Subject: Motion platform for our training cabins

Hello,

We train crane and truck drivers at our customers' sites, and we build the simulator cabins ourselves. We now need a six-axis motion platform of the Stewart type to carry them, about 40 a year. One platform may move to a new site every few weeks.

The cabin and driver weigh up to 1000 kg, with their centre 500 mm above the platform's top. From mid-height, one axis at a time, we need ±350 mm surge and sway, ±200 mm heave, ±25° roll and pitch, and ±40° yaw. Speeds are 0.5 m/s sideways, 0.35 m/s vertically and 30°/s, with accelerations to 5 m/s². It should last 6,000 hours at an average 0.1 m/s.

Lowered, the top may be 900 mm high at most, to suit our boarding steps. The base must fit a 1.9 m square and the top must stay under our 1.1 m square cabin floor. We drill the floor to your M12 pattern. The whole unit may weigh 600 kg. Our truck's forks are 1070 long, 120 wide and 45 thick, at 660 mm centres.

Sites are dry, dusty halls at 10 to 35 °C, with concrete floors that take M16 anchors. They offer 380 V three-phase from a 32 A five-pin IEC 60309 plug. No oil, please. Our crew should connect only power, network and the stop circuit from desk, cabin and gate. The emergency stop must meet ISO 13850, and a loaded platform must not sink when power fails.

Technicians repair on site with hand tools, so we want few kinds of spares, none over 25 kg.

Our ceiling is €30,000 each. We understand that you machine, fabricate, paint and assemble in house, and have the usual suppliers for castings, mouldings, profiles, heat treatment, electronics and drive parts.

Regards,
Head of Equipment, training services

## Design

**What the cabin asks of one leg**

Sway sets the stroke. With the joints placed as below, the longest leg at 350 mm of sway measures 1261 mm between joint centres, and the shortest at the bottom of heave 876 mm. That is 385 mm of stroke.

At the bottom of heave a leg stands about 50° from the floor. With some 80 kg of top frame and rods, 5 m/s² upward asks 1080 × 14.8 / (6 × 0.77) = 3.5 kN a leg. Tilting is worse, because the cabin's centre is high: I estimate 6 kN standing at full pitch and 8 kN while accelerating, both still to be tested. At 0.5 m/s of sway the steepest demand on a leg is 0.5 × 908 / 1261 = 0.36 m/s.

**Where the legs stand**

The lower joints lie in three pairs at radius 716, 84 mm apart, and the upper ones at radius 322, 82 mm apart. Lower joints at radius 500 would make a smaller base, but the lowered legs would stand at 61°. The same sideways push would then cost about a third more leg force. The 1.9 m square allows the wide stance, so I take it: the base is 1650 mm square.

All six legs are built from the same pieces; between left and right legs the limit switches and their leads change sides. That gives one spare leg, and at least 240 a year of each leg part.

**Motor, screw and brake in line**

A ball screw of 20 mm with 5 mm lead is coupled straight to a 2 kW servo motor of the 80 frame. At 5.5 N m, which the motor holds up to 3500 rpm, and 90% efficiency the leg gives 5.5 × 2π × 0.9 / 0.005 = 6.2 kN. The 19 N m peak would give 21.5 kN, but the drives cap the torque at 10.5 N m, for the sake of the joints. At 5400 rpm it runs 450 mm/s. A 10 mm lead would halve the motor speed but need 11 N m for the same force: a bigger motor or a gearbox, six times over, against a €30,000 ceiling.

Folding the motor beside the barrel by a belt would shorten the leg. But the brake sits in the motor, so a torn belt would let the cabin down. The in-line leg still gives a top at 780 mm against the 900 allowed, so the belt buys nothing needed. The 9.5 N m spring brake holds 9.5 × 2π / 0.005 = 11.9 kN, about twice the standing load.

Two 7204 B angular contact bearings, back to back, take the thrust. With the nut drawn in, some 400 mm of screw stands free beyond it and would whirl near its working speed. Its tip therefore runs in a small ball bearing, in a bronze bush that slides inside the hollow 40 mm rod.

The barrel is a 62 mm square aluminium extrusion with a 50 mm bore, and its grooves hold the limit switches. The rod is hard chromed, and a wiper keeps dust out.

**Thrust goes round the motor**

A motor case is not made to carry 8 kN. Four 10 mm steel rods lie in its corner flutes and join the bearing housing to the foot plate, 2 kN each. Their M6 ends, tightened to 8 N m, clamp with about 8 / (0.2 × 0.006) = 6.7 kN, so the joints stay closed.

**Joints that swing further than a rod end**

The upper joints swing through about 46° on one axis and 52° on the other. A common rod end allows about ±15°, even if mounted at the middle of the range. So each joint is a steel cross on two hardened pins, 20 and 14 mm, in dry PTFE-lined bushes that need no grease. At 8 kN the smaller bushes see 8000 / (2 × 14 × 12) = 24 MPa. One short ear of a bearing block takes all the force along its pin. At the brake's limit I estimate 520 MPa in its root, under a seated driver. Tempered 42CrMo4 yields at 650, only 1.25 times that, and the 82 − 76 = 6 mm between the upper blocks leaves little room for thicker ears. So the blocks are of 34CrNiMo6, milled roughly, hardened and tempered to 1200 MPa tensile strength, and then finished. It yields at about 1000, or 1.9 times the estimate.

A blocked leg at the motor's peak would make that 520 × 21.5 / 11.9 = 940 MPa. The drives therefore cap the torque at 11,900 × 0.005 / (2π × 0.9) = 10.5 N m, which pushes no harder than the brake holds. At the 8 kN of an accelerating leg the root sees 520 × 8 / 11.9 = 350 MPa again and again, so its fatigue is to be tested before release.

**A base that forks can carry**

A solid plate 1650 mm square and 25 thick would weigh 534 kg, nearly the whole allowance. I weld the base from sawn 80 × 40 × 5 tube in two tiers. The lower tier leaves two pockets 220 wide and 80 high, centred on the 660 mm forks. Cross bearers in the upper tier lie 975 mm behind the front edge. That is past the centre of mass and within the forks' 1070. Castings would need large patterns for only 40 frames a year.

The joint pads are 25 mm plate, milled after welding, so that weld distortion does not move the joints. A laser-cut 3 mm deck is riveted on.

At full surge and 5 m/s² the payload's overturning moment is 5 × 1.49 + 9.81 × 0.35 = 10.9 kN m. The weight holds 14.3 × 0.825 = 11.8 kN m. That is too close, so four plates take M16 anchors.

**The top under the cabin floor**

The top frame is 960 mm square, of tube 60 mm deep. Three ladders in a Y carry the joint pads. Three 15 mm plates, flush with the top, take twelve M12 screws.

**Three plugs at the site**

A separate control cabinet would leave the crew six motor cables, six encoder cables and the switch leads to connect at each move. The cabinet therefore sits in the middle of the base, between the legs, with its cables in three short ducts. Only mains, network and stop circuit remain. Six drives at 2 kW draw 12,000 / (1.73 × 380) = 18 A before losses and power factor, against a 25 A main breaker. Two fans blow filtered air past the drives and over the braking resistors under the deck.

**Poses that must never happen**

Six strokes together reach poses that the cabin must not take, some of them singular. Two processors each work out the pose 60 ms ahead, and either can stop all drives. Beyond each end of the stroke lie 5 mm of overrun and a 10 mm polyurethane buffer.

**Building and changing a leg**

The frames are welded in jigs, their pads milled, then coated. Tray, deck, switchgear and cabinet follow. Each leg is built on the bench from screw to housing, barrel, motor and foot. Its pivot pin slips into the block by hand, and one set screw locks it. The top frame hangs from a hoist while the legs are pinned to it. A leg comes out the same way, after its plugs are parted.

**Check against the brief**

- Payload of 1000 kg: not shown yet, and to be tested. The 6 kN estimated at full pitch leaves only 3% under the motor's continuous rating. Leg forces in all poses and the stresses in both frames must be worked out before release; above 6.2 kN standing, the legs need a stronger motor.
- Travel on all six axes: met. Sway uses the stroke to its last millimetre.
- Speeds: met without load; with load to be tested, as the torque falls above 3500 rpm, or 290 mm/s. Legs need 0.36 m/s in sway, under 0.35 in heave and at most 0.52 × 325 = 170 mm/s in rotation, against 450.
- Acceleration: 8 kN estimated against 11.9 with the torque capped as above. Spinning up a 1.5 kg rotor of 50 mm takes ½ × 1.5 × 0.025² × 5 × 2π / 0.005 = 2.9 N m, or 3.3 kN of that; with the screw and the coupling it comes to about 4.0. That leaves 7.9, just under the 8 estimated, so this is not met yet. Each leg's force and acceleration must be worked out together, then tested with the cap set; if they fall short, cap and bearing blocks must be recalculated.
- Life: at a mean 2.5 kN the 21 kN screw runs (21 / 2.5)³ million turns, or 2960 km. That is 8200 h at 0.1 m/s; to be tested, as is the wear of the dry bushes. Constant full travel would shorten it.
- Height 780 against 900, base 1650 against 1900, top 960 against 1100 mm: met.
- Mass: 460 kg specified. My tally by piece comes nearer 495, still under 600. Weigh the first unit.
- Forks of 120 × 45 mm in pockets of 220 × 80, M16 anchors in 18 mm holes, and three site connections: met. The mains current at full load is to be tested against the 25 A breaker.
- No oil: met; the drives are electric and the joints run dry.
- Heat at 35 °C and dust: to be tested. The rods have wipers but no bellows.
- ISO 13850: a two-channel stop is provided; to be assessed and tested.
- Power failure: met by calculation for a platform at rest, 11.9 kN held against 6. How far a moving one sinks before its brakes stop it is still to be calculated and tested.
- Spares: one leg, estimated at 15 kg against 25, serves all six places once its switches are set to the right side; met.
- Repair on site: missed. Hand tools change a leg, but a hoist or props must hold the top meanwhile. Otherwise the cabin could come down on the technician, so before release each platform must get its own props and seats for them, strong enough for the loaded cabin and adjustable to the height and tilt at which a leg has failed. Still to be worked out are the load on each prop, what keeps it from slipping under a tilted frame, and where its seats go; the model has neither props nor seats.
- Price: not costed; that must be done against the €30,000 before release. Direct drive, one leg design and sawn tube serve it.

Two weak spots stay open. At full stroke the rod's two guides are only 38 mm apart, because a stop tube would lengthen the leg. Their side load must be worked out before release; if it is too high, the stop tube must go in, and the height has 120 mm to spare for it. One leg run out alone brings a barrel against the top frame from 342 mm on, and only the monitor prevents that. Either the top frame must be reshaped to clear the barrel, or the monitor proven as a safety function before anyone rides.

design.py (build123d, millimetres) builds the pieces and their assembly, and ends with product, the parts list, where each made piece names the folder of its shop programs. Its other words: bodies: what moves as one, the first standing still; joins: how the copies of a body hold; joints: a tree, each at 0 in the pose drawn; stops: copies that meet at the end of a range; loops: pins that close a linkage; couples: gears, screws, belts and cables; cables: drawn only; order: each copy with the way it comes from, and how far; show: about six seconds of the product at work; stands: false if it is held, hung or bolted down; mounted: what a wall, door or bench holds; carries: the load of its use; yearly: how many are made in a year; spec: the ratings, loads, sizes and flows of such a product; drives: what moves each axis; tools: tool points with their payload; tolerances: datums, sizes and fits that matter, by piece. Part 1 of 4:

FILE: design.py
"""Six-axis Stewart motion platform, 1000 kg, standing fully lowered."""
import math
from collections import namedtuple

from build123d import *


# ---------------------------------------------------------------- base
Section = namedtuple("Section", "w h wall r")
BASE_TUBE = Section(40, 80, 5, 7.5)
BASE_HALF, BASE_CUT = 825, 170
BASE_IN = BASE_HALF - BASE_TUBE.w
LOW_TIER, HIGH_TIER = BASE_TUBE.h / 2, 1.5 * BASE_TUBE.h
DECK_Z, DECK_T, DECK_INSET, OPENING_R = 2 * BASE_TUBE.h, 3, 3, 6
DECK_TOP = DECK_Z + DECK_T
POCKET_IN, POCKET_OUT, TUBE_CAP_T = 220, 440, 3
WELLS = (0, 120, 240)
WELL_IN, WELL_HALF = 525, 215
REAR_OPENING_Y, BRACE_AT = 585, 200
FLOOR_BEAM_Y = 160
FORK_BEARER_X = 150  # the forks of a truck bear here, beyond the centre of mass
ANCHOR_T, ANCHOR_HOLE = 12, 18  # for M16 floor anchors
FRONT_ANCHOR_AT, REAR_ANCHOR_AT = (-530, -715), (640, -670)
RIVET_D, RIVET_HOLE, RIVET_PITCH, RIVETS_A_SIDE = 4.8, 4.9, 203, 7
WELL_RIVETS = (-370, 0)
NAME_PLATE, NAME_PLATE_X = (66, 244), -738
TYPE_PLATE, TYPE_PLATE_X = (43, 120), -679
DATA_PLATE_T = 1
EDGE_BREAK = 0.3  # brushed onto the open cut edges of pieces that are too large to tumble
PAD_W, PAD_T, PAD_SEAT_DEPTH, PAD_SEAT_R, PAD_THREAD = 90, 25, 4, 8, 14.5  # the pads of the joints, in both frames

# ---------------------------------------------------------------- top frame
TOP_TUBE = Section(30, 60, 3, 4.5)
RAIL_TUBE = Section(40, 60, 3, 4.5)
TOP_HALF, TOP_CUT, TOP_Z = 480, 135, 780
TOP_IN = TOP_HALF - TOP_TUBE.w
LADDERS, LADDER_HALF, CROSS_TUBE_X = (60, 180, 300), 150, -100
MOUNT_T, SIDE_MOUNT_X, REAR_MOUNT_HALF = 15, -280, 120
SIDE_MOUNT_HOLES = [(x, y) for x in (-245, -150) for y in (230, 410)]  # M12 for the payload
REAR_MOUNT_HOLES = [(x, y) for x in (320, 410) for y in (-80, 80)]  # M12 for the payload

# ---------------------------------------------------------------- joint centres: radius, half spacing, height
LOW_JOINT = (716, 42, 57)
HIGH_JOINT = (322, 41, 723)
LEG_MIN, STROKE, OVERRUN, PAYLOAD_KG = 871, 385, 5, 1000  # a leg on its lower buffer; the overrun lies between each end of the stroke and its buffer
RUN = STROKE + 2 * OVERRUN

# ---------------------------------------------------------------- universal joints: a cross on two pins, in dry PTFE-lined bushes
Bush = namedtuple("Bush", "bore outside length flange wall")  # ISO 3547, flanged
Fork = namedtuple("Fork", "r inner outer throat bush")
BLOCK_FORK = Fork(15, 25, 38, 25, Bush(14, 16, 12, 22, 1))  # short, thick ears: one of them takes all the force along the pivot pin
YOKE_FORK = Fork(16, 20, 30, 34, Bush(20, 23, 11.5, 30, 1.5))
EAR_ROOT_R, YOKE_BASE, YOKE_HALF, LEAD_IN = 4, 44, 23, 0.5
BLOCK, BLOCK_R, BLOCK_H, BLOCK_SCREWS, BLOCK_PLAY = 2 * BLOCK_FORK.outer, 9, LOW_JOINT[2] - PAD_T + PAD_SEAT_DEPTH, 58, 0.1
BLOCK_WINDOW, BLOCK_COUNTERBORE = (55, 2 * (BLOCK_FORK.inner - EAR_ROOT_R), 7), (14, 3)  # the yoke swings through the block's base, and over its screws
CROSS_W, CROSS_R, END_FLOAT, PIN_PLAY = 30, 3, 0.1, 0.03
WAIST_D, WAIST_W, WAIST_R = 12.4, 5, 3  # the pivot pin bends most here, so the waist's floor runs out in a radius each way
PIN_SCREW_L, PULLER_THREAD = 12, 10

# ---------------------------------------------------------------- cylinder: heights from the lower joint, rod drawn in
FOOT_Z, CAGE_Z, MOTOR_Z, FLANGE_T = 95, 107, 263, 12
COLLAR_Z, BARREL_Z = 356, 369
CAP_Z, CAP_TOP, NOSE_TOP, NOSE_D = 771, 803, 819, 51
FLANGE, FLANGE_R = 80, 7
SHANK, SHANK_BORE, SHANK_FLOOR = (50, 2 * YOKE_FORK.outer, 5), 40, 44  # the foot yoke's shank is hollow, and takes the encoder's cap
SHANK_SEAT_DEPTH, SHANK_SEAT_R, SHANK_PLAY = 3, 4.5, 0.1  # it stands in a pocket of the foot plate
SHANK_SCREWS, SHANK_THREAD, FOOT_SCREW_L = (36, 46), 14, 20
CAGE_D, CAGE_TOP_STUD, CAGE_FOOT_STUD, CAGE_THREAD = 10, 19, 18, 13  # a cage rod ends in two studs M6, which are drawn up to 8 N m
CAGE_FLATS, CAGE_FLATS_AT, CAGE_FLATS_W = 8, 5, 6  # a spanner holds the rod here, below the motor's square case
BODY, BODY_R, NECK_R, BORE = 62, 5, 7, 50
TIE_PITCH, TIE_THREAD, TIE_Z, TIE_L = 46.5, 14, 344, 460  # ISO 15552 pattern for a 50 bore
TIE_SEAT_Z, TIE_POCKET_R = 796, 7
SLOT_X, SLOT_W, SLOT_DEPTH, SLOT_Z = 12, 5, 5, (290, 335)
GROOVE_X, GROOVE_MOUTH, GROOVE_W, GROOVE_LIP, GROOVE_DEPTH = 14, 5.2, 6.5, 1.2, 5  # the usual T-slot for cylinder switches
SPIGOT_D, SPIGOT_PLAY, SPIGOT_GAP, SPIGOT_Z = 54, 0.04, 0.5, 361  # housing and barrel each have one, in the collar
BREATHER_Z = 386  # in the barrel's outer face; it vents the cylinder, and with it out a grease needle reaches the screw
# servo motor of the 80 frame: 70 pilot, four holes on a 90 circle, shaft 19 x 35
MOTOR_L, MOTOR_BODY_L, MOTOR_TAIL_D, MOTOR_FLANGE_T, MOTOR_FLUTE_R, MOTOR_SEAMS = 180, 148, 38, 8, 6.5, (16, 96)
PILOT_D, PILOT_H, PILOT_RECESS, MOTOR_PCD, SHAFT_D, SHAFT_L = 70, 3, (50, 2), 90, 19, 35
CAGE_PITCH = MOTOR_PCD / math.sqrt(2)
POWER_PLUG_Z, POWER_PLUG = 208, (24, 46, 70)  # diameter, rise, reach
ENCODER_PLUG_Z, ENCODER_PLUG = 143, (16, 22, 34)
PLUG_BASE, PLUG_BASE_H, PLUG_WALL, PLUG_THREAD_L = 28, 4, 2, 6
RATING_PLATE, RATING_PLATE_Z = (26, 40, 0.5), 192
# inside the cylinder
HUB_D, HUB_L, HUB_SLIT, SPIDER_L, JAW_L, JAW_BORE, JAWS, STUB_D = 42, 17, 1.5, 16, 14, 26, 3, 18  # jaw coupling of size 19, short type; the stub is the screw's drive end
STUB_Z = MOTOR_Z + SHAFT_L + 1
COUPLING_Z, COUPLING_TOP = STUB_Z - SPIDER_L - HUB_L, STUB_Z + HUB_L
CLAMP_SCREW_AT, CLAMP_SCREW_L, ACCESS_D = (-15.5, -5, HUB_L / 2), 16, 6
Key = namedtuple("Key", "w length sink rise")  # DIN 6885, with the depths of its seats in shaft and hub
DRIVE_KEY, NUT_KEY = Key(6, 14, 3.5, 2.8), Key(5, 12, 3, 2.3)
JOURNAL_PRESS, KEY_PRESS = 0.01, 0.02  # the screw's journals are k5, and the keys' seats in the shafts P9
LOCK_NUT_Z, BEARING_Z = COUPLING_TOP + 1, COUPLING_TOP + 7
BEARING_BORE, BEARING_D, BEARING_W, ABUTMENT_D, SHOULDER_BORE = 20, 47, 14, 26, 41  # 7204 B, with its shoulders on the shaft and in the housing
CHAMBER_D, CHAMBER_TOP = 46, COUPLING_TOP + 2
RETAINER_Z, RETAINER_D, RETAINER_L, RETAINER_BORE, RETAINER_PIN_R = BEARING_Z + 2 * BEARING_W, 50, 7, 28, 18.5
BUFFER_Z, BUFFER_T, LOW_BUFFER, HIGH_BUFFER, BUFFER_GIVE = RETAINER_Z + RETAINER_L, 10, (46, RETAINER_BORE), (48, 42), 4  # the buffers go solid before any metal meets
PISTON_Z, PISTON_L, PISTON_D, PISTON_LIP, PISTON_BORE, PISTON_PIN_R = BUFFER_Z + BUFFER_T, 20, 49.4, 4, 27, 17
BAND_AT, BAND_W, BAND_SEAT_D, BAND_D = 2, 10, 46.94, 49.94
MAGNET_AT, MAGNET_W, MAGNET_SEAT_D, MAGNET_D = 14, 4, 45, 49
SCREW_D, LEAD, NUT_D, NUT_L, NUT_KEY_AT = 20, 5, 33, 45, 9
NUT_Z = PISTON_Z + PISTON_LIP
THREAD_END = NUT_Z + NUT_L + RUN + BUFFER_GIVE
ROD_Z, ROD_D, ROD_BORE, ROD_THREAD_D, ROD_THREAD_L, ROD_RELIEF_D, FINE_PITCH, RELIEF_W = NUT_Z + 2, 40, 25, 39, 15, 36.8, 1.5, 3
ROD_L = LEG_MIN - YOKE_BASE - ROD_Z
ROD_GROUND_D = ROD_D - 0.07  # under its hard chrome, which brings it to f7 for the ISO 3547 bush
STEM_D, STEM_L, STEM_RELIEF_D, STEM_RECESS_D, STEM_FLOOR, STEM_LOCK_X = 33, 12, 30.8, 25.2, 40, 18.7
TIP_Z, TIP_D, TIP_BEARING_D, TIP_BEARING_W, TIP_GROOVE_D = THREAD_END + 3, 10, 19, 5, 9.6  # 6800, and a circlip DIN 471
TIP_BUSH_D, TIP_BUSH_ENDS, TIP_BUSH_FLATS = ROD_BORE - 0.1, (-2.5, 6.5), 24  # its ends from the bearing's lower face; air passes along the flats of its hexagon bar
SNAP_GROOVE_D, SNAP_GROOVE_W, SNAP_RING_BORE, SNAP_RING_T = 19.6, 1.1, 16.2, 1  # snap ring for a 19 bore
BUSH_Z, BUSH_D, BUSH_L, BUSH_OVERSIZE = PISTON_Z + PISTON_L + RUN + BUFFER_T, 44, 20, 0.04
WIPER_D, WIPER_L, CAP_THROAT_D = 47, 4, 41
SWITCH, SWITCH_Z, LEAD_D = (6.1, 3.4, 25), (374, 757), 3  # set along their grooves to open 1 past each end of the stroke
SWITCH_WAY_W, SWITCH_WAY_L = GROOVE_W + 0.2, 17  # their grooves go on into the cap, and through the collar into the housing
SWITCH_PLUG, SWITCH_PLUG_Z, CABLE_TIE, CABLE_TIE_Z = (10, 50), 140, (2.5, 1), (148, 179)

# ---------------------------------------------------------------- cabinet
SHEET, BEND_R = 2, 2
CABINET_TOP, NARROW_AT, WIDE_AT, LAP, RIM, SKIRT = 380, 295, 270, 22, 30, 12
WALL_H = CABINET_TOP - SHEET - DECK_TOP
NARROW_HALF = 141
WIDE_HALF = (NARROW_AT - SHEET - WIDE_AT / 2) / math.sin(math.radians(60))
RIM_SCREW_AT, LID_PLAY = 252, 0.5
WALL_FOOT, WALL_FOOT_Y, FOOT_SCREW_AT = 20, (52, 125), (WIDE_AT + 12, 105)
DUCT_W, DUCT_H, DUCT_RIM, DUCT_FROM, DUCT_TO, DUCT_SCREWS = 60, 35, 20, WIDE_AT + 1, WELL_IN - 12, (310, 470)
DUCT_SCREW_Y, GROMMET_T, GROMMET_GRIP, GROMMET_SQUEEZE, GROMMET_SLIT = DUCT_W / 2 + 12, 12, 0.9, 1.5, 0.6
DUCT_LANES = [(5.5, 17.5, 9), (15, 13.5, 6), (19.7, 24, LEAD_D), (23, 18, LEAD_D)]  # motor, encoder, switches: from the middle, height, diameter
PANEL, PANEL_Z, PANEL_SCREWS, PANEL_OPENING = (210, 170), 265, (194, 150), (180, 144)
# places on the panel as the operator sees it, from its middle
INLET_AT, INLET_FLANGE, INLET_SCREWS, INLET_HOLE = (-42, -32), 75, 60, 60
BREAKER_AT, BREAKER_WINDOW, BREAKER_SCREWS = (46, -30), (55, 37), (70, 14)
SOCKET_AT, SOCKET_HOLE, SOCKET_SCREWS = (-61, 38), 22.3, 31
STOP_AT, START_AT, ESTOP_AT, BUTTON_HOLE = (-15, 36), (30, 36), (72, 36), 22.3
LEGEND, LEGENDS_AT = (36, 12, 0.8), [(-62, 68), (-15, 68), (29, 68), (72, 68), (-42, 14), (44, 14)]
# inside, behind and under the cabinet
FAN, FAN_T, FAN_SCREWS, FAN_Y, FAN_Z, FAN_BORE = 92, 38, 82.5, 60, 296, 88
FAN_FILTER_T, FAN_FILTER_BASE, GRILLE_SLOT, GRILLE_PITCH, AIR_OUTLET_D = 10, 3, 7, 9, 140
LAMP_Z, LAMP_SCREWS, LAMP_THREAD = 356, 140, 10
SAFETY_SOCKET_AT, SAFETY_THREAD, SAFETY_TAIL = (-102, 358), 16, 15
KEY_SWITCH_AT, KEY_SWITCH_THREAD, KEY_SWITCH_NECK, KEY_SWITCH_DEEP = (102, 358), 16, 12, 35
PLATE_T, PLATE_WIDE_AT, PLATE_NARROW_AT, PLATE_VENT_D, PLATE_SCREW_AT = 6, 238, 286, 130, 95
PLATE_TOP = DECK_TOP + PLATE_T
DRIVE, DRIVE_AT, DRIVE_SCREWS, DRIVE_PLUG_H, FOOT_T = (150, 60, 150), (150, 55), 162, 12, 3
DRIVE_PLUGS = {"mains": -62, "logic": -38, "bus": -15, "limits": 10, "encoder": 35, "motor": 60}
RAIL_AT, RAIL_L, RAIL_SCREWS = 220, 236, (-108, 108)  # top-hat rail EN 60715, 35 x 7.5
RAIL_W, RAIL_H = 35, 7.5
Module = namedtuple("Module", "y length width height")
CONTACTOR, SAFETY_RELAY, SUPPLY = Module(-80, 80, 45, 85), Module(-43, 100, 22.5, 112), Module(-8, 122, 40, 112)
BUFFER_MODULE, MAINS_BLOCK, LOGIC_BLOCK = Module(31, 110, 30, 105), Module(68, 90, 36, 50), Module(101, 80, 22, 45)
BRANCHES, BRANCH_RAIL_AT, BUSBAR = [Module(54 * k, 80, 54, 75) for k in (-1, 0, 1)], 195, (10, 158, 8)
FILTER, FILTER_AT, FILTER_SCREWS = (45, 170, 75), 261, 186
RESISTOR, RESISTOR_AT, RESISTOR_PITCH, RESISTOR_SCREWS = (60, 335, 30), 258, 90, 350
TRAY, TRAY_T, TRAY_SCREW_X = (900, 2 * FLOOR_BEAM_Y + BASE_TUBE.w), 3, (-400, 0, 400)
EARTH_BAR, BAR_AT, BAR_STUDS, BAR_WAYS = (50, 12, 9), (-235, 100), 68, (-15, -5, 5, 15)  # earth bar
STUD_D, WALL_STUD_AT, PANEL_STUD_AT, LID_STUD_AT = 5, (-110, 280), (-38, 62), (-225, 60)  # earth studs
LUG_T, LUG_L, LUG_TUBE_D = 1.7, 18.25, 5.5
BOARD, BOARD_T, BOARD_AT, BOARD_SCREWS, STANDOFF_H = (140, 90), 1.6, 190, (130, 80), 10
BOARD_PLUGS = {"supply": (-52, 39), "can": (-30, 39), "safety": (-9, 39), "key": (-64, -26), "network": (-20, -34)}
JACK_PEGS, JACK_PEG_D = 11.42, 3.25

CLEAR = {3: 3.4, 4: 4.5, 5: 5.5, 6: 6.6, 8: 9}
CLINCH_HOLE = {4: 5.4, 5: 6.4}
PITCH = {3: 0.5, 4: 0.7, 5: 0.8, 6: 1, 8: 1.25, 12: 1.75}
UP = (Align.CENTER, Align.CENTER, Align.MIN)
DOWN = (Align.CENTER, Align.CENTER, Align.MAX)


# ================================================================ plane geometry
def sin(a):
    return math.sin(math.radians(a))


def cos(a):
    return math.cos(math.radians(a))


def turned(x, y, angle):
    return x * cos(angle) - y * sin(angle), x * sin(angle) + y * cos(angle)


def grid(x, y=None):
    """Four points on a rectangle of these pitches."""
    return [(i * x / 2, j * (y or x) / 2) for i, j in ((1, 1), (-1, 1), (-1, -1), (1, -1))]


def meet(one, other):
    """Where two lines cross; a line is (direction of its normal, distance from the middle)."""
    (a, d), (b, e) = one, other
    return turned(d, (e - d * cos(b - a)) / sin(b - a), a)


def bounded(lines, r=0):
    """The corners (x, y, radius) of the figure that these lines bound, in their order."""
    return [(*meet(a, b), r) for a, b in zip(lines, lines[1:] + lines[:1])]


def oblong(w, h, r=0, at=(0, 0)):
    return [(at[0] + x, at[1] + y, r) for x, y in grid(w, h)]


def both_sides(corners):
    """A figure from its right half."""
    return [*corners, *[(-c[0], *c[1:]) for c in reversed(corners)]]


def bends_of(corners):
    """For each corner of a closed figure: where its rounding starts and ends, its centre and its middle."""
    points = [Vector(*c[:2]) for c in corners]
    for k, point in enumerate(points):
        r = corners[k][2] if len(corners[k]) > 2 else 0
        back, on = (points[k - 1] - point).normalized(), (points[(k + 1) % len(points)] - point).normalized()
        half = back.get_angle(on) / 2
        if r:
            inward, leg = (back + on).normalized(), r * cos(half) / sin(half)
            yield point + back * leg, point + on * leg, point + inward * r / sin(half), point + inward * (r / sin(half) - r)
        else:
            yield point, point, None, None


def figure(corners, plane=Plane.XY):
    """The face inside corners (x, y) or (x, y, radius), looking along the plane's normal."""
    if sum(a[0] * b[1] - b[0] * a[1] for a, b in zip(corners, corners[1:] + corners[:1])) < 0:
        corners = corners[::-1]
    bends, edges = list(bends_of(corners)), []
    for (start, end, centre, middle), (following, *_) in zip(bends, bends[1:] + bends[:1]):
        if centre is not None:
            edges.append(Edge.make_three_point_arc(start, middle, end))
        if (following - end).length > 1e-6:
            edges.append(Edge.make_line(end, following))
    return Face(Wire(edges)).moved(plane.location)


def half_section(outside, inside=None):
    """The face to revolve about Z, from two rising lists of (diameter, z)."""
    inside = inside or [(0, outside[0][1]), (0, outside[-1][1])]
    return figure([(d / 2, z) for d, z in [*outside, *reversed(inside)]], Plane.XZ)


def drilled(d, thread, depth):
    """The section of a blind tapped hole below z = 0: thread at its major diameter, then the core hole and its point."""
    core = d - PITCH[d]
    return [(0, -depth - 0.18 * core), (core, -depth), (core, -thread), (d, -thread), (d, 0), (0, 0)]


def tapped_hole(d, thread, depth):
    return Solid.revolve(figure([(a / 2, z) for a, z in drilled(d, thread, depth)], Plane.XZ), 360, Axis.Z)


# ================================================================ welded frames
Tube = namedtuple("Tube", "section length mitres plan")


def tube_between(section, line, one, other):
    """A tube along a line, cut where it meets two others."""
    a, d = line
    (t0, m0), (t1, m1) = sorted(((e - d * cos(b - a)) / sin(b - a), math.degrees(math.atan(cos(b - a) / sin(b - a)))) for b, e in (one, other))
    return Tube(section, t1 - t0, (round(m0, 3), round(m1, 3)), Rot(0, 0, a) * Pos(d, (t0 + t1) / 2) * Rot(0, 0, 90))


def corner_at(half, cut):
    return (2 * half - cut) / math.sqrt(2)


def ring_tubes(section, half, cut):
    """A side and a corner of an eight-sided ring, and the mitre between them."""
    mitre = (112.5, half * cos(112.5) + (half - cut) * sin(112.5))
    side = tube_between(section, (0, half - section.w / 2), mitre, (-112.5, mitre[1]))
    return side, tube_between(section, (45, corner_at(half, cut) - section.w / 2), mitre, (-22.5, mitre[1])), mitre


SIDE_TUBE, CORNER_TUBE, BASE_MITRE = ring_tubes(BASE_TUBE, BASE_HALF, BASE_CUT)
BASE_MID = BASE_TUBE.w / 2
FRONT, BACK, NEAR, FAR = (180, BASE_IN), (0, BASE_IN), (270, BASE_IN), (90, BASE_IN)
FRONT_CORNER, REAR_CORNER = ((a, corner_at(BASE_HALF, BASE_CUT) - BASE_TUBE.w) for a in (225, 315))
FOOT_TUBE = tube_between(BASE_TUBE, (180, BASE_HALF - BASE_MID), (90, POCKET_IN - TUBE_CAP_T), (270, POCKET_IN - TUBE_CAP_T))
FOOT_STUB = tube_between(BASE_TUBE, (180, BASE_HALF - BASE_MID), (270, POCKET_OUT + TUBE_CAP_T), (292.5, BASE_MITRE[1]))
BACK_BEAM = tube_between(BASE_TUBE, (0, WELL_IN - BASE_MID), NEAR, FAR)
DIAGONAL_BEAM = tube_between(BASE_TUBE, (240, WELL_IN - BASE_MID), FRONT, NEAR)
FLOOR_BEAM = tube_between(BASE_TUBE, (270, FLOOR_BEAM_Y), (240, WELL_IN - BASE_TUBE.w), (0, WELL_IN - BASE_TUBE.w))
WELL_BEAM = tube_between(BASE_TUBE, (240, BASE_IN + BASE_MID), FRONT, NEAR)
WELL_TUBE = tube_between(BASE_TUBE, (270, WELL_HALF + BASE_MID), (0, WELL_IN), BACK)
OPENING_TUBE = tube_between(BASE_TUBE, (270, REAR_OPENING_Y - BASE_MID), (0, WELL_IN), BACK)
MITRED_WELL_TUBE = tube_between(BASE_TUBE, (330, WELL_HALF + BASE_MID), (240, WELL_IN), NEAR)
WELL_STUB = tube_between(BASE_TUBE, (150, WELL_HALF + BASE_MID), (240, LOW_JOINT[0] - PAD_W / 2 - 10), (240, BASE_IN))
CORNER_BRACE = tube_between(BASE_TUBE, (150, BRACE_AT), (240, BASE_HALF), FRONT_CORNER)
FORK_BEARER = tube_between(BASE_TUBE, (0, FORK_BEARER_X), (270, FLOOR_BEAM_Y + BASE_MID), (240, WELL_IN - BASE_TUBE.w))

TOP_SIDE_TUBE, TOP_CORNER_TUBE, _ = ring_tubes(TOP_TUBE, TOP_HALF, TOP_CUT)
TOP_TUBE_MID, RAIL_MID = TOP_TUBE.w / 2, RAIL_TUBE.w / 2
SPINE_END, _ = meet((-30, LADDER_HALF + RAIL_TUBE.w), (90, TOP_TUBE_MID))
CROSS_TUBE = tube_between(TOP_TUBE, (0, CROSS_TUBE_X), (90, TOP_IN), (270, TOP_IN))
SPINE = tube_between(TOP_TUBE, (90, 0), (0, CROSS_TUBE_X + TOP_TUBE_MID), (0, SPINE_END))
FRONT_RAIL = tube_between(RAIL_TUBE, (90, LADDER_HALF + RAIL_MID), (180, TOP_IN), (0, CROSS_TUBE_X - TOP_TUBE_MID))
SIDE_RAIL = tube_between(RAIL_TUBE, (150, LADDER_HALF + RAIL_MID), (0, CROSS_TUBE_X + TOP_TUBE_MID), (90, TOP_IN))
REAR_RAIL = tube_between(RAIL_TUBE, (-30, LADDER_HALF + RAIL_MID), (90, TOP_TUBE_MID), (45, corner_at(TOP_HALF, TOP_CUT) - TOP_TUBE.w))
TOP_DIAGONAL = tube_between(TOP_TUBE, (60, TOP_HALF - TOP_TUBE_MID), (-30, LADDER_HALF), (90, TOP_IN))

SIDE_RIVETS = [(RIVET_PITCH * (k - RIVETS_A_SIDE // 2), 0) for k in range(RIVETS_A_SIDE)]
CORNER_RIVETS = [(0, 0)]
BEAM_RIVETS = [(t - (WELL_BEAM.plan.position).dot(Vector(*turned(0, 1, 240))), 0) for t in WELL_RIVETS]
BEAM_SCREWS = [(x - FLOOR_BEAM.plan.position.X, 0) for x in TRAY_SCREW_X]


def sawn(tube, top_holes=(), through_holes=(), d=RIVET_HOLE, edge_break=0):
    """A mitred length of hollow section along X, about its middle; edge_break: along the top and bottom of its ends."""
    w, h, wall, r = tube.section
    ends = [(side * tube.length / 2 + y * sin(m) / cos(m), y) for side, m in zip((-1, 1), tube.mitres) for y in (-side * w, side * w)]
    with BuildPart() as piece:
        with BuildSketch(Plane.YZ):
            RectangleRounded(w, h, r)
            RectangleRounded(w - 2 * wall, h - 2 * wall, r - wall, mode=Mode.SUBTRACT)
        extrude(amount=tube.length / 2 + w, both=True)
        extrude(figure(ends), amount=h, both=True, mode=Mode.INTERSECT)
        if edge_break:
            add(cut_plate(Plate(ends, h), edge_break).moved(Pos(0, 0, -h / 2)), mode=Mode.INTERSECT)
        if top_holes:
            with Locations(*top_holes):
                Cylinder(d / 2, h, align=UP, mode=Mode.SUBTRACT)
        if through_holes:
            with Locations(*through_holes):
                Hole(d / 2)
    return piece.part


def make_side_tube():
    return sawn(SIDE_TUBE, top_holes=SIDE_RIVETS)


def make_corner_tube():
    return sawn(CORNER_TUBE, top_holes=CORNER_RIVETS)


def make_foot_tube():
    return sawn(FOOT_TUBE)


def make_foot_stub():
    return sawn(FOOT_STUB)


def make_back_beam():
    return sawn(BACK_BEAM)


def make_diagonal_beam():
    return sawn(DIAGONAL_BEAM)


def make_floor_beam():
    return sawn(FLOOR_BEAM, through_holes=BEAM_SCREWS, d=5)


def make_well_beam():
    return sawn(WELL_BEAM, through_holes=BEAM_RIVETS)


def make_well_tube():
    return sawn(WELL_TUBE)


def make_mitred_well_tube():
    return sawn(MITRED_WELL_TUBE)


def make_well_stub():
    return sawn(WELL_STUB)


def make_corner_brace():
    return sawn(CORNER_BRACE)


def make_fork_bearer():
    return sawn(FORK_BEARER)


def make_top_side_tube():
    return sawn(TOP_SIDE_TUBE)


def make_top_corner_tube():
    return sawn(TOP_CORNER_TUBE)


def make_cross_tube():
    return sawn(CROSS_TUBE)


def make_spine():
    return sawn(SPINE)


def make_front_rail():
    return sawn(FRONT_RAIL)


def make_side_rail():
    return sawn(SIDE_RAIL, edge_break=EDGE_BREAK)


def make_rear_rail():
    return sawn(REAR_RAIL, edge_break=EDGE_BREAK)


def make_top_diagonal():
    return sawn(TOP_DIAGONAL)


Plate = namedtuple("Plate", "outline t holes cutouts", defaults=((), ()))


def cut_plate(plate, edge_break=0):
    """A flat piece on z = 0, with round holes (x, y, diameter) and cut-outs."""
    with BuildPart() as piece:
        extrude(figure(plate.outline), amount=plate.t)
        if plate.cutouts:
            extrude([figure(c) for c in plate.cutouts], amount=plate.t, mode=Mode.SUBTRACT)
        if edge_break:
            chamfer(piece.edges().filter_by(Plane.XY), edge_break)
        for d in sorted({h[2] for h in plate.holes}):
            with Locations(*[h[:2] for h in plate.holes if h[2] == d]):
                Hole(d / 2)
    return piece.part


def sized(points, d):
    return [(x, y, d) for x, y in points]


def moved(points, at):
    return [(at[0] + x, at[1] + y) for x, y in points]


def octagon(half, cut, inset=0, r=0):
    return bounded([(a, (corner_at(half, cut) if a % 90 else half) - inset) for a in range(0, 360, 45)], r)


def hexagon(wide, narrow, r=0):
    return bounded([(a, narrow if a % 120 else wide) for a in range(0, 360, 60)], r)


def flipped(corners):
    return [(x, -y, r) for x, y, r in reversed(corners)]


def grille(d):
    """Parallel slots that fill a circle."""
    rows = [GRILLE_PITCH * k for k in range(-int(d / 2 / GRILLE_PITCH), int(d / 2 / GRILLE_PITCH) + 1)]
    return [oblong(round(2 * math.sqrt(d * d / 4 - y * y)) - 4, GRILLE_SLOT, GRILLE_SLOT / 2, (0, y)) for y in rows]


def laid(tube, z, turns=(0,), mirrored=False):
    """Places of a tube at height z, turned about the middle; a mirrored one is the same tube upside down."""
    return [Pos(0, 0, z) * Rot(flip, 0, 0) * Rot(0, 0, a) * tube.plan for a in turns for flip in ((0, 180) if mirrored else (0,))]


SQUARE = (0, 90, 180, 270)
FRONT_OPENING = bounded([(240, BASE_HALF), (150, BRACE_AT - BASE_MID), FRONT_CORNER, NEAR], OPENING_R)
REAR_OPENING = bounded([(0, WELL_IN), NEAR, REAR_CORNER, BACK, (270, REAR_OPENING_Y)], OPENING_R)
WELL_OPENINGS = [bounded([(a, BASE_IN), (a + 90, WELL_HALF), (a, WELL_IN), (a - 90, WELL_HALF)], OPENING_R) for a in WELLS]
RIVETS = [
    tuple((place * Pos(*hole)).position)[:2]
    for places, holes in ((laid(SIDE_TUBE, 0, SQUARE), SIDE_RIVETS), (laid(CORNER_TUBE, 0, SQUARE), CORNER_RIVETS), (laid(WELL_BEAM, 0, mirrored=True), BEAM_RIVETS))
    for place in places
    for hole in holes
]
DUCT_FIXINGS = [turned(x, side * DUCT_SCREW_Y, a) for a in WELLS for x in DUCT_SCREWS for side in (1, -1)]
WALL_FIXINGS = [turned(FOOT_SCREW_AT[0], side * FOOT_SCREW_AT[1], a) for a in WELLS for side in (1, -1)]
PLATE_FIXINGS = [turned(PLATE_SCREW_AT, 0, a) for a in WELLS]
DECK_NUTS = DUCT_FIXINGS + WALL_FIXINGS + PLATE_FIXINGS
BAR_FIXINGS = [(BAR_AT[0] + end * BAR_STUDS / 2, BAR_AT[1]) for end in (1, -1)]
DECK = Plate(
    octagon(BASE_HALF, BASE_CUT, DECK_INSET, 3),
    DECK_T,
    sized(RIVETS, RIVET_HOLE) + sized(DECK_NUTS, CLINCH_HOLE[5]) + sized(BAR_FIXINGS, STUD_D) + sized([(0, 0)], AIR_OUTLET_D),
    [*WELL_OPENINGS, FRONT_OPENING, flipped(FRONT_OPENING), REAR_OPENING, flipped(REAR_OPENING)],
)
TUBE_CAP = Plate(oblong(BASE_TUBE.w, BASE_TUBE.h, BASE_TUBE.r), TUBE_CAP_T)
FRONT_ANCHOR = Plate(FRONT_OPENING, ANCHOR_T, sized([FRONT_ANCHOR_AT], ANCHOR_HOLE))
REAR_ANCHOR = Plate(REAR_OPENING, ANCHOR_T, sized([REAR_ANCHOR_AT], ANCHOR_HOLE))
SIDE_MOUNT = Plate(bounded([(0, CROSS_TUBE_X - TOP_TUBE_MID), (90, TOP_IN), (0, SIDE_MOUNT_X), (90, LADDER_HALF + RAIL_TUBE.w)], 5), MOUNT_T, sized(SIDE_MOUNT_HOLES, 12))
REAR_MOUNT = Plate(
    bounded([(0, TOP_IN), (90, REAR_MOUNT_HALF), (-30, LADDER_HALF + RAIL_TUBE.w), (0, SPINE_END), (30, LADDER_HALF + RAIL_TUBE.w), (270, REAR_MOUNT_HALF)], 5), MOUNT_T, sized(REAR_MOUNT_HOLES, 12)
)
NAME_TAG, TYPE_TAG = (Plate(oblong(*size, 2), DATA_PLATE_T) for size in (NAME_PLATE, TYPE_PLATE))
LOW_PAD, HIGH_PAD = (Plate(oblong(PAD_W, 2 * half, 2), PAD_T) for half in (WELL_HALF, LADDER_HALF))


def make_deck():
    return cut_plate(DECK, EDGE_BREAK)


def make_tube_cap():
    return cut_plate(TUBE_CAP)


def make_front_anchor_plate():
    return cut_plate(FRONT_ANCHOR)


def make_rear_anchor_plate():
    return cut_plate(REAR_ANCHOR)


def make_side_payload_plate():
    return cut_plate(SIDE_MOUNT)


def make_rear_payload_plate():
    return cut_plate(REAR_MOUNT)


def make_name_plate():
    return cut_plate(NAME_TAG, EDGE_BREAK)


def make_type_plate():
    return cut_plate(TYPE_TAG)


def pad_seats(joint):
    return [oblong(BLOCK + BLOCK_PLAY, BLOCK + BLOCK_PLAY, PAD_SEAT_R, (0, side * joint[1])) for side in (1, -1)]


def pad_screws(joint):
    return [point for side in (1, -1) for point in moved(grid(BLOCK_SCREWS), (0, side * joint[1]))]


def joint_pad(blank, joint):
    """A pocket locates each of its two bearing blocks."""
    with BuildPart() as pad:
        add(cut_plate(blank))
        extrude([figure(seat, Plane.XY.offset(PAD_T)) for seat in pad_seats(joint)], amount=-PAD_SEAT_DEPTH, mode=Mode.SUBTRACT)
        chamfer([edge for rim in pad.faces().sort_by(Axis.Z)[-1].inner_wires() for edge in rim.edges()], LEAD_IN)
        with Locations((0, 0, PAD_T - PAD_SEAT_DEPTH)), Locations(*pad_screws(joint)):
            add(tapped_hole(8, PAD_THREAD, PAD_THREAD + 3), mode=Mode.SUBTRACT)
    return pad.part


def make_lower_pad():
    return joint_pad(LOW_PAD, LOW_JOINT)


def make_upper_pad():
    return joint_pad(HIGH_PAD, HIGH_JOINT)


# ================================================================ universal joints
def ears(fork):
    """Two ears about the Y axis, on a base that begins at z = throat; the bushes go in from between them."""
    r, inner, outer, throat, bush = fork
    seat = [(bush.outside + 2 * bush.wall, inner), (bush.outside, inner + bush.wall), (bush.outside, outer)]
    with BuildPart() as pair:
        extrude(figure(both_sides([(r, -r, r), (r, throat, EAR_ROOT_R), (r + EAR_ROOT_R, throat), (r + EAR_ROOT_R, throat + 1)]), Plane.XZ), amount=outer, both=True)
        extrude(figure(both_sides([(inner, -2 * r), (inner, throat, EAR_ROOT_R)]), Plane.YZ), amount=2 * r, both=True, mode=Mode.SUBTRACT)
        revolve(half_section([(d, -z) for d, z in reversed(seat)] + seat).rotate(Axis.X, 90), Axis.Y, mode=Mode.SUBTRACT)
    return pair.part


BLOCK_BASE = oblong(BLOCK, BLOCK, BLOCK_R)


def make_bearing_block():
    with BuildPart() as block:
        extrude(figure(BLOCK_BASE, Plane.XY.offset(BLOCK_FORK.throat)), amount=BLOCK_H - BLOCK_FORK.throat)
        add(ears(BLOCK_FORK))
        extrude(figure(oblong(*BLOCK_WINDOW)), amount=BLOCK_H, mode=Mode.SUBTRACT)
        with Locations(Plane.YX.offset(-BLOCK_FORK.throat)), Locations(*grid(BLOCK_SCREWS)):
            CounterBoreHole(CLEAR[8] / 2, BLOCK_COUNTERBORE[0] / 2, BLOCK_COUNTERBORE[1])
    return block.part


CROSS_L, CROSS_T = (2 * (fork.inner - fork.bush.wall) - END_FLOAT for fork in (BLOCK_FORK, YOKE_FORK))
PIVOT_BORE, PIN_BORE = BLOCK_FORK.bush.bore, YOKE_FORK.bush.bore


def make_cross():
    """The pivot pin goes through it along Z, the cross pin along Y."""
    with BuildPart() as cross:
        extrude(figure(oblong(CROSS_W, CROSS_L, CROSS_R), Plane.XZ), amount=CROSS_T / 2, both=True)
        for faces, d in (((Plane.XZ.offset(CROSS_T / 2), Plane.ZX.offset(CROSS_T / 2)), PIN_BORE), ((Plane.XY.offset(CROSS_L / 2), Plane.YX.offset(CROSS_L / 2)), PIVOT_BORE)):
            with Locations(*faces):
                CounterSinkHole(d / 2, d / 2 + LEAD_IN, counter_sink_angle=90)
    return cross.part


def pin_outline(fork):
    d, half = fork.bush.bore - PIN_PLAY, fork.outer
    return [(d - 1, -half), (d, 1 - half), (d, half - 1), (d - 1, half)]


def make_cross_pin():
    """Runs in the yoke. The pivot pin passes through it, and is locked by a set screw down its middle."""
    with BuildPart() as pin:
        revolve(half_section(pin_outline(YOKE_FORK)), Axis.Z)
        with Locations(Plane.XZ):
            Hole(PIVOT_BORE / 2)
        Cylinder(3, YOKE_FORK.outer, align=UP, mode=Mode.SUBTRACT)
    return pin.part


def make_pivot_pin():
    """Runs in the bearing block; the set screw stands in its waist, and its outer end is tapped for a puller."""
    with BuildPart() as pin:
        revolve(half_section(pin_outline(BLOCK_FORK)), Axis.Z)
        with BuildSketch(Plane.XZ), Locations((WAIST_D / 2 + WAIST_R, 0)):
            SlotCenterToCenter(WAIST_W, 2 * WAIST_R, rotation=90)
        revolve(axis=Axis.Z, mode=Mode.SUBTRACT)
        with Locations((0, 0, BLOCK_FORK.outer)):
            add(tapped_hole(6, PULLER_THREAD, PULLER_THREAD + 3), mode=Mode.SUBTRACT)
    return pin.part


FLANGE_OUTLINE = oblong(FLANGE, FLANGE, FLANGE_R)
SHANK_TOP, FOOT_PLATE_T = FOOT_Z + SHANK_SEAT_DEPTH, CAGE_Z - FOOT_Z
SHANK_OUTLINE, SHANK_SEAT = oblong(*SHANK), (SHANK[0] + SHANK_PLAY, SHANK[1] + SHANK_PLAY, SHANK_SEAT_R)


def make_foot_yoke():
    with BuildPart() as yoke:
        extrude(figure(SHANK_OUTLINE, Plane.XY.offset(YOKE_FORK.throat)), amount=SHANK_TOP - YOKE_FORK.throat)
        add(ears(YOKE_FORK))
        with Locations((0, 0, SHANK_TOP)):
            CounterSinkHole(SHANK_BORE / 2, SHANK_BORE / 2 + LEAD_IN, SHANK_TOP - SHANK_FLOOR, 90)
            with Locations(*grid(*SHANK_SCREWS)):
                add(tapped_hole(6, SHANK_THREAD, SHANK_THREAD + 3), mode=Mode.SUBTRACT)
    return yoke.part


def make_foot_plate():
    """The yoke is screwed into its underside, z = 0, and the cage rods stand on its corners."""
    with BuildPart() as plate:
        extrude(figure(FLANGE_OUTLINE), amount=FOOT_PLATE_T)
        extrude(figure(oblong(*SHANK_SEAT)), amount=SHANK_SEAT_DEPTH, mode=Mode.SUBTRACT)
        chamfer(plate.faces().sort_by(Axis.Z)[0].inner_wires()[0].edges(), LEAD_IN)
        with Locations((0, 0, FOOT_PLATE_T)):
            CounterSinkHole(SHANK_BORE / 2, SHANK_BORE / 2 + LEAD_IN, counter_sink_angle=90)
            with Locations(*grid(CAGE_PITCH), *grid(*SHANK_SCREWS)):
                Hole(CLEAR[6] / 2)
    return plate.part


STEM_END = YOKE_BASE + STEM_L
STEM = [(STEM_RELIEF_D, YOKE_BASE), (STEM_RELIEF_D, YOKE_BASE + RELIEF_W), (STEM_D, YOKE_BASE + RELIEF_W), (STEM_D, STEM_END - 1), (STEM_D - 2, STEM_END)]
STEM_RECESS = [(STEM_RECESS_D, STEM_FLOOR), (STEM_RECESS_D, STEM_END - LEAD_IN), (STEM_RECESS_D + 2 * LEAD_IN, STEM_END)]  # takes the ball screw's tip
ROD_YOKE_BASE = oblong(2 * YOKE_HALF, 2 * YOKE_FORK.outer)


def make_rod_yoke():
    with BuildPart() as yoke:
        extrude(figure(ROD_YOKE_BASE, Plane.XY.offset(YOKE_FORK.throat)), amount=YOKE_BASE - YOKE_FORK.throat)
        add(ears(YOKE_FORK))
        revolve(half_section(STEM), Axis.Z)
        revolve(half_section(STEM_RECESS), Axis.Z, mode=Mode.SUBTRACT)
        for x, d in ((0, 6), (STEM_LOCK_X, 4)):  # for the rod's breather, and the set screw that locks the stem
            with Locations((x, 0, YOKE_FORK.throat)):
                Cylinder(d / 2, YOKE_BASE - YOKE_FORK.throat, align=UP, mode=Mode.SUBTRACT)
    return yoke.part


# ================================================================ cylinder
CAGE_L = MOTOR_Z - MOTOR_FLANGE_T - CAGE_Z
CAGE_ENDS = (-CAGE_FOOT_STUD, CAGE_L + CAGE_TOP_STUD)
CAGE_ROD = [
    (4.8, CAGE_ENDS[0]), (6, CAGE_ENDS[0] + 0.6), (6, 0), (CAGE_D - 0.4, 0), (CAGE_D, 0.2),
    (CAGE_D, CAGE_L - 0.2), (CAGE_D - 0.4, CAGE_L), (6, CAGE_L), (6, CAGE_ENDS[1] - 0.6), (4.8, CAGE_ENDS[1]),
]


def make_cage_rod():
    """Its upper stud draws the motor's flange against the housing; a dome nut draws the foot plate against its lower shoulder, z = 0."""
    with BuildPart() as rod:
        revolve(half_section(CAGE_ROD), Axis.Z)
        with Locations(*[(0, side * (CAGE_FLATS + CAGE_D) / 2, CAGE_FLATS_AT) for side in (1, -1)]):
            Box(CAGE_D, CAGE_D, CAGE_FLATS_W, mode=Mode.SUBTRACT)
    return rod.part


HOUSING_L, HOUSING_TOP, PILOT_DEPTH, SPIGOT = COLLAR_Z - MOTOR_Z, SPIGOT_Z - MOTOR_Z, PILOT_H + 0.5, SPIGOT_D - SPIGOT_PLAY
HOUSING_NECK, HOUSING_SPIGOT = oblong(BODY, BODY, NECK_R), [(SPIGOT, HOUSING_L), (SPIGOT, HOUSING_TOP - LEAD_IN), (SPIGOT - 2 * LEAD_IN, HOUSING_TOP)]
HOUSING_BORE = [(d, z - MOTOR_Z) for d, z in (
    (PILOT_D + 2 * LEAD_IN, MOTOR_Z), (PILOT_D, MOTOR_Z + LEAD_IN), (PILOT_D, MOTOR_Z + PILOT_DEPTH), (CHAMBER_D, MOTOR_Z + PILOT_DEPTH), (CHAMBER_D, CHAMBER_TOP),
    (SHOULDER_BORE, CHAMBER_TOP), (SHOULDER_BORE, BEARING_Z),
    (BEARING_D, BEARING_Z), (BEARING_D, RETAINER_Z - 1 - LEAD_IN), (BEARING_D + 2 * LEAD_IN, RETAINER_Z - 1), (RETAINER_D + 0.4, RETAINER_Z - 1), (RETAINER_D + 0.4, RETAINER_Z + 1), (RETAINER_D, RETAINER_Z + 1),
    (RETAINER_D, SPIGOT_Z),
)]
ACCESS_AT = (-CLAMP_SCREW_AT[0], COUPLING_TOP - CLAMP_SCREW_AT[2] - MOTOR_Z)  # a hexagon key reaches the screw of the coupling's upper hub


def switch_ways(z):
    """Two round-ended slots in the inner face, which reach to both sides of z."""
    with BuildSketch(Plane.XZ.offset(BODY / 2)) as ways:
        with Locations((GROOVE_X, z), (-GROOVE_X, z)):
            SlotOverall(2 * SWITCH_WAY_L, SWITCH_WAY_W, rotation=90)
    return ways.sketch


def make_bearing_housing():
    with BuildPart() as housing:
        extrude(figure(FLANGE_OUTLINE), amount=FLANGE_T)
        extrude(figure(HOUSING_NECK), amount=HOUSING_L)
        revolve(half_section(HOUSING_SPIGOT), Axis.Z)
        revolve(half_section(HOUSING_BORE), Axis.Z, mode=Mode.SUBTRACT)
        with BuildSketch(Plane.XZ.offset(-BODY / 2)):
            with Locations(*[(x, sum(SLOT_Z) / 2 - MOTOR_Z) for x in (SLOT_X, -SLOT_X)]):
                SlotOverall(SLOT_Z[1] - SLOT_Z[0], SLOT_W, rotation=90)
        extrude(amount=SLOT_DEPTH, mode=Mode.SUBTRACT)
        extrude(switch_ways(HOUSING_L), amount=-GROOVE_DEPTH, mode=Mode.SUBTRACT)
        with Locations(*grid(CAGE_PITCH)):  # tapped for the cage rods
            Hole(3)
        with Locations(Plane.XY.offset(HOUSING_L)), Locations(*grid(TIE_PITCH)):
            add(tapped_hole(6, TIE_THREAD, TIE_THREAD + 3), mode=Mode.SUBTRACT)
        with Locations(Plane.XZ.offset(BODY / 2)), Locations(ACCESS_AT):
            Hole(ACCESS_D / 2, BODY / 2)
    return housing.part


COLLAR_L = BARREL_Z - COLLAR_Z


def make_collar():
    with BuildPart() as collar:
        extrude(figure(oblong(BODY, BODY, BODY_R)), amount=COLLAR_L)
        with Locations(Plane.XY.offset(COLLAR_L), Plane.YX):
            CounterSinkHole(SPIGOT_D / 2, SPIGOT_D / 2 + LEAD_IN, counter_sink_angle=90)
        with Locations((GROOVE_X, -BODY / 2), (-GROOVE_X, -BODY / 2)):  # here the limit switches lift out
            Box(SWITCH_WAY_W, 2 * GROOVE_DEPTH, COLLAR_L, align=UP, mode=Mode.SUBTRACT)
        with Locations(*grid(TIE_PITCH)):
            Hole(CLEAR[6] / 2)
    return collar.part


BARREL_L = CAP_Z - BARREL_Z
BARREL_FROM, BARREL_TO = SPIGOT_Z + SPIGOT_GAP - BARREL_Z, BUSH_Z - SPIGOT_GAP - BARREL_Z
SWITCH_GROOVE = both_sides([(GROOVE_MOUTH / 2, 0), (GROOVE_MOUTH / 2, GROOVE_LIP), (GROOVE_W / 2, GROOVE_LIP), (GROOVE_W / 2, GROOVE_DEPTH)])
BARREL_SIDE = [(BODY / 2 - depth, y - across, 0) for y in (-GROOVE_X, GROOVE_X) for across, depth in SWITCH_GROOVE] + [(BODY / 2, BODY / 2, BODY_R)]
BARREL_SECTION = [(*turned(x, y, a), r) for a in SQUARE for x, y, r in BARREL_SIDE]


def make_barrel():
    with BuildPart() as barrel:
        extrude(figure(BARREL_SECTION), amount=BARREL_L)
        revolve(half_section([(SPIGOT - 1, BARREL_FROM), (SPIGOT, BARREL_FROM + 0.5), (SPIGOT, 0)]), Axis.Z)
        revolve(half_section([(SPIGOT, BARREL_L), (SPIGOT, BARREL_TO - 0.5), (SPIGOT - 1, BARREL_TO)]), Axis.Z)
        Hole(BORE / 2)
        with Locations(*grid(TIE_PITCH)):
            Hole(CLEAR[6] / 2)
        with Locations(Plane.ZX.offset(BODY / 2)), Locations((BREATHER_Z - BARREL_Z, 0)):
            Hole(3, BODY / 4)
    return barrel.part


CAP_L = NOSE_TOP - CAP_Z

CAP_RECESS = [(d, z - CAP_Z) for d, z in (
    (SPIGOT_D + 2 * LEAD_IN, CAP_Z), (SPIGOT_D, CAP_Z + LEAD_IN), (SPIGOT_D, BUSH_Z), (BUSH_D + 2 * LEAD_IN, BUSH_Z), (BUSH_D, BUSH_Z + LEAD_IN), (BUSH_D, BUSH_Z + BUSH_L), (CAP_THROAT_D, BUSH_Z + BUSH_L),
)]
WIPER_SEAT = [(d, z - CAP_Z) for d, z in ((CAP_THROAT_D, NOSE_TOP - WIPER_L), (WIPER_D, NOSE_TOP - WIPER_L), (WIPER_D, NOSE_TOP - LEAD_IN), (WIPER_D + 2 * LEAD_IN, NOSE_TOP))]
NUT_POCKET = oblong(BODY / 2, BODY / 2, TIE_POCKET_R, (TIE_PITCH / 2 - TIE_POCKET_R + BODY / 4,) * 2)


def make_front_cap():
    with BuildPart() as cap:
        extrude(figure(oblong(BODY, BODY, BODY_R)), amount=CAP_TOP - CAP_Z)
        Cylinder(NOSE_D / 2, CAP_L, align=UP)
        revolve(half_section(CAP_RECESS + WIPER_SEAT), Axis.Z, mode=Mode.SUBTRACT)
        extrude([figure(NUT_POCKET, Plane.XY.offset(TIE_SEAT_Z - CAP_Z).rotated((0, 0, a))) for a in SQUARE], amount=CAP_L, mode=Mode.SUBTRACT)
        extrude(switch_ways(0), amount=-GROOVE_DEPTH, mode=Mode.SUBTRACT)
        with Locations(*grid(TIE_PITCH)):
            Hole(CLEAR[6] / 2)
    return cap.part


RETAINER_OUT = [(BEARING_D - 0.4, 0), (BEARING_D - 0.4, 1.2), (RETAINER_D - 1.2, 1.2), (RETAINER_D, 1.8), (RETAINER_D, RETAINER_L - 0.6), (RETAINER_D - 1.2, RETAINER_L)]
RETAINER_IN = [(SHOULDER_BORE, 0), (SHOULDER_BORE, 0.8), (RETAINER_BORE, 0.8), (RETAINER_BORE, RETAINER_L)]
SPANNER_HOLE = 3


def make_bearing_retainer():
    """Screwed down on the outer rings with thread lock."""
    with BuildPart() as retainer:
        revolve(half_section(RETAINER_OUT, RETAINER_IN), Axis.Z)
        with PolarLocations(RETAINER_PIN_R, 2):  # for a pin spanner
            Hole(SPANNER_HOLE / 2)
    return retainer.part


PISTON_SKIN = [(PISTON_D - 1, 0), (PISTON_D, 0.5), (PISTON_D, PISTON_L - 0.5), (PISTON_D - 1, PISTON_L)]
PISTON_GROOVES = [(BAND_SEAT_D, BAND_AT, BAND_W), (MAGNET_SEAT_D, MAGNET_AT, MAGNET_W)]
PISTON_RELIEF_D = ROD_THREAD_D + 0.4
PISTON_IN = [(PISTON_BORE, 0), (PISTON_BORE, PISTON_LIP), (PISTON_RELIEF_D, PISTON_LIP), (PISTON_RELIEF_D, PISTON_LIP + RELIEF_W), (ROD_THREAD_D, PISTON_LIP + RELIEF_W), (ROD_THREAD_D, PISTON_L)]


def make_piston():
    with BuildPart() as piston:
        revolve(half_section(PISTON_SKIN, PISTON_IN), Axis.Z)
        for d, z, w in PISTON_GROOVES:
            revolve(half_section([(BORE, z), (BORE, z + w)], [(d, z), (d, z + w)]), Axis.Z, mode=Mode.SUBTRACT)
        with PolarLocations(PISTON_PIN_R, 2):  # for a pin spanner
            Hole(SPANNER_HOLE / 2)
    return piston.part


NUT_SEAT, STEM_DEPTH = NUT_Z + NUT_L - ROD_Z, STEM_L + 1
ROD_OUT = [(ROD_THREAD_D - 2, 0), (ROD_THREAD_D, 1), (ROD_THREAD_D, ROD_THREAD_L), (ROD_RELIEF_D, ROD_THREAD_L), (ROD_RELIEF_D, ROD_THREAD_L + RELIEF_W), (ROD_GROUND_D, ROD_THREAD_L + RELIEF_W), (ROD_GROUND_D, ROD_L - 0.5), (ROD_GROUND_D - 1, ROD_L)]
ROD_LOW_IN = [(NUT_D + 1, 0), (NUT_D, 0.5), (NUT_D, NUT_SEAT), (ROD_BORE + 2 * LEAD_IN, NUT_SEAT), (ROD_BORE, NUT_SEAT + LEAD_IN)]
ROD_TOP_IN = [
    (ROD_BORE, ROD_L - STEM_DEPTH - RELIEF_W - LEAD_IN), (ROD_BORE + 2 * LEAD_IN, ROD_L - STEM_DEPTH - RELIEF_W), (STEM_D + 0.4, ROD_L - STEM_DEPTH - RELIEF_W), (STEM_D + 0.4, ROD_L - STEM_DEPTH),
    (STEM_D, ROD_L - STEM_DEPTH), (STEM_D, ROD_L),
]
KEY_SLOT_W, KEY_SLOT_L = NUT_KEY.w + 0.04, NUT_Z + NUT_KEY_AT + NUT_KEY.length / 2 + 1 - ROD_Z


def make_rod():
    with BuildPart() as rod:
        revolve(half_section(ROD_OUT, ROD_LOW_IN + ROD_TOP_IN), Axis.Z)
        with BuildSketch(Plane.YZ):  # takes the ball nut's key
            SlotOverall(2 * KEY_SLOT_L, KEY_SLOT_W, rotation=90)
        extrude(amount=ROD_D, mode=Mode.SUBTRACT)
    return rod.part


TIP_FOOT, TIP_HEAD = TIP_BUSH_ENDS
TIP_BUSH_OUT = [(TIP_BUSH_D - 1.4, TIP_FOOT), (TIP_BUSH_D, TIP_FOOT + 0.7), (TIP_BUSH_D, TIP_HEAD - 0.7), (TIP_BUSH_D - 1.4, TIP_HEAD)]
TIP_SEAT_D, TIP_LIP_D = TIP_BEARING_D - 0.01, 17.6
TIP_BUSH_IN = [(TIP_SEAT_D + 0.6, TIP_FOOT), (TIP_SEAT_D, TIP_FOOT + 0.3), (TIP_SEAT_D, TIP_BEARING_W), (TIP_LIP_D, TIP_BEARING_W), (TIP_LIP_D, TIP_HEAD)]


def make_tip_bush():
    """Slides in the rod's reamed bore. The ball bearing of the screw's tip is shut in between its lip and a snap ring."""
    with BuildPart() as bush:
        revolve(half_section(TIP_BUSH_OUT, TIP_BUSH_IN), Axis.Z)
        Cylinder(SNAP_GROOVE_D / 2, SNAP_GROOVE_W, align=DOWN, mode=Mode.SUBTRACT)
        with BuildSketch():
            RegularPolygon(TIP_BUSH_FLATS / 2, 6, major_radius=False)
        extrude(amount=TIP_HEAD, both=True, mode=Mode.INTERSECT)
    return bush.part


def ring(outer, inner, length):
    with BuildPart() as piece:
        Cylinder(outer / 2, length, align=UP)
        Hole(inner / 2)
    return piece.part


BUFFER_HOLE = SPANNER_HOLE + 1


def make_lower_buffer():
    with BuildPart() as buffer:
        add(ring(*LOW_BUFFER, BUFFER_T))
        with PolarLocations(RETAINER_PIN_R, 2):  # the pin spanner reaches the retainer through them
            Hole(BUFFER_HOLE / 2)
    return buffer.part


def make_upper_buffer():
    return ring(*HIGH_BUFFER, BUFFER_T)


# ---------------------------------------------------------------- bought parts of a leg
def flanged_bush(size):
    """Its flange seats on z = 0. It is sold oversize, and takes its size from the seat."""
    bore, outside, length, flange, wall = size
    with BuildPart() as bush:
        with Locations((0, 0, wall - length)):
            Cylinder(outside / 2, length, align=UP)
        chamfer(bush.edges().filter_by(GeomType.CIRCLE).sort_by(Axis.Z)[0], 0.6, 0.6 * sin(20) / cos(20), reference=bush.faces().filter_by(GeomType.CYLINDER)[0])
        Cylinder(flange / 2, wall, align=UP)
        Hole(bore / 2)
        fillet(bush.edges().filter_by(GeomType.CIRCLE).group_by(Axis.Z)[-1].sort_by(SortBy.RADIUS)[0], 0.9 * wall)
        with Locations((0, -flange / 2)):  # the strip's joint, which lies out of the loaded side
            Box(0.1 + 0.008 * outside, flange, 3 * length, mode=Mode.SUBTRACT)
    return bush.part


def make_block_bush():
    return flanged_bush(BLOCK_FORK.bush)


def make_yoke_bush():
    return flanged_bush(YOKE_FORK.bush)


def make_shaft_circlip():
    with BuildPart() as clip:
        with BuildSketch():
            Circle(6.3)
            with Locations((2.9, -5.6), (-2.9, -5.6)):
                Circle(1.7)
                Circle(0.75, mode=Mode.SUBTRACT)
            Circle(TIP_GROOVE_D / 2, mode=Mode.SUBTRACT)
            Rectangle(2.4, TIP_D, align=(Align.CENTER, Align.MAX), mode=Mode.SUBTRACT)
        extrude(amount=1)
    return clip.part


def make_tip_snap_ring():
    return split_ring(SNAP_GROOVE_D, SNAP_RING_BORE, SNAP_RING_T)


def key_seat(key, d, z):
    """In a shaft along Z, open toward +X."""
    return Solid.extrude(figure(oblong(key.w - KEY_PRESS, key.length - KEY_PRESS, (key.w - KEY_PRESS) / 2, (0, z)), Plane.YZ.offset(d / 2 - key.sink)), (key.w, 0, 0))


def parallel_key(size):
    with BuildPart() as key:
        with BuildSketch():
            SlotOverall(size.length, size.w)
        extrude(amount=size.w)
        chamfer(key.edges().filter_by(Plane.XY), 0.25)
    return key.part


def make_drive_key():
    return parallel_key(DRIVE_KEY)


def make_nut_key():
    return parallel_key(NUT_KEY)


ROTOR = [(12, 6 - MOTOR_L), (12, -122), (56, -122), (56, -118), (20, -118), (20, -94), (50, -94), (50, -18), (20, -18), (20, PILOT_H), (SHAFT_D, PILOT_H)]  # encoder end, brake disc, magnets
ROTOR_ROOM = [(d + (0.06 if d <= 20 else 1), z + lift) for (d, z), lift in zip(ROTOR[:-1], (-1, -0.1, -0.1, 0.1, 0.1, -1, -1, 1, 1, 0))]
MOTOR_SOCKETS = (POWER_PLUG_Z, POWER_PLUG), (ENCODER_PLUG_Z, ENCODER_PLUG)
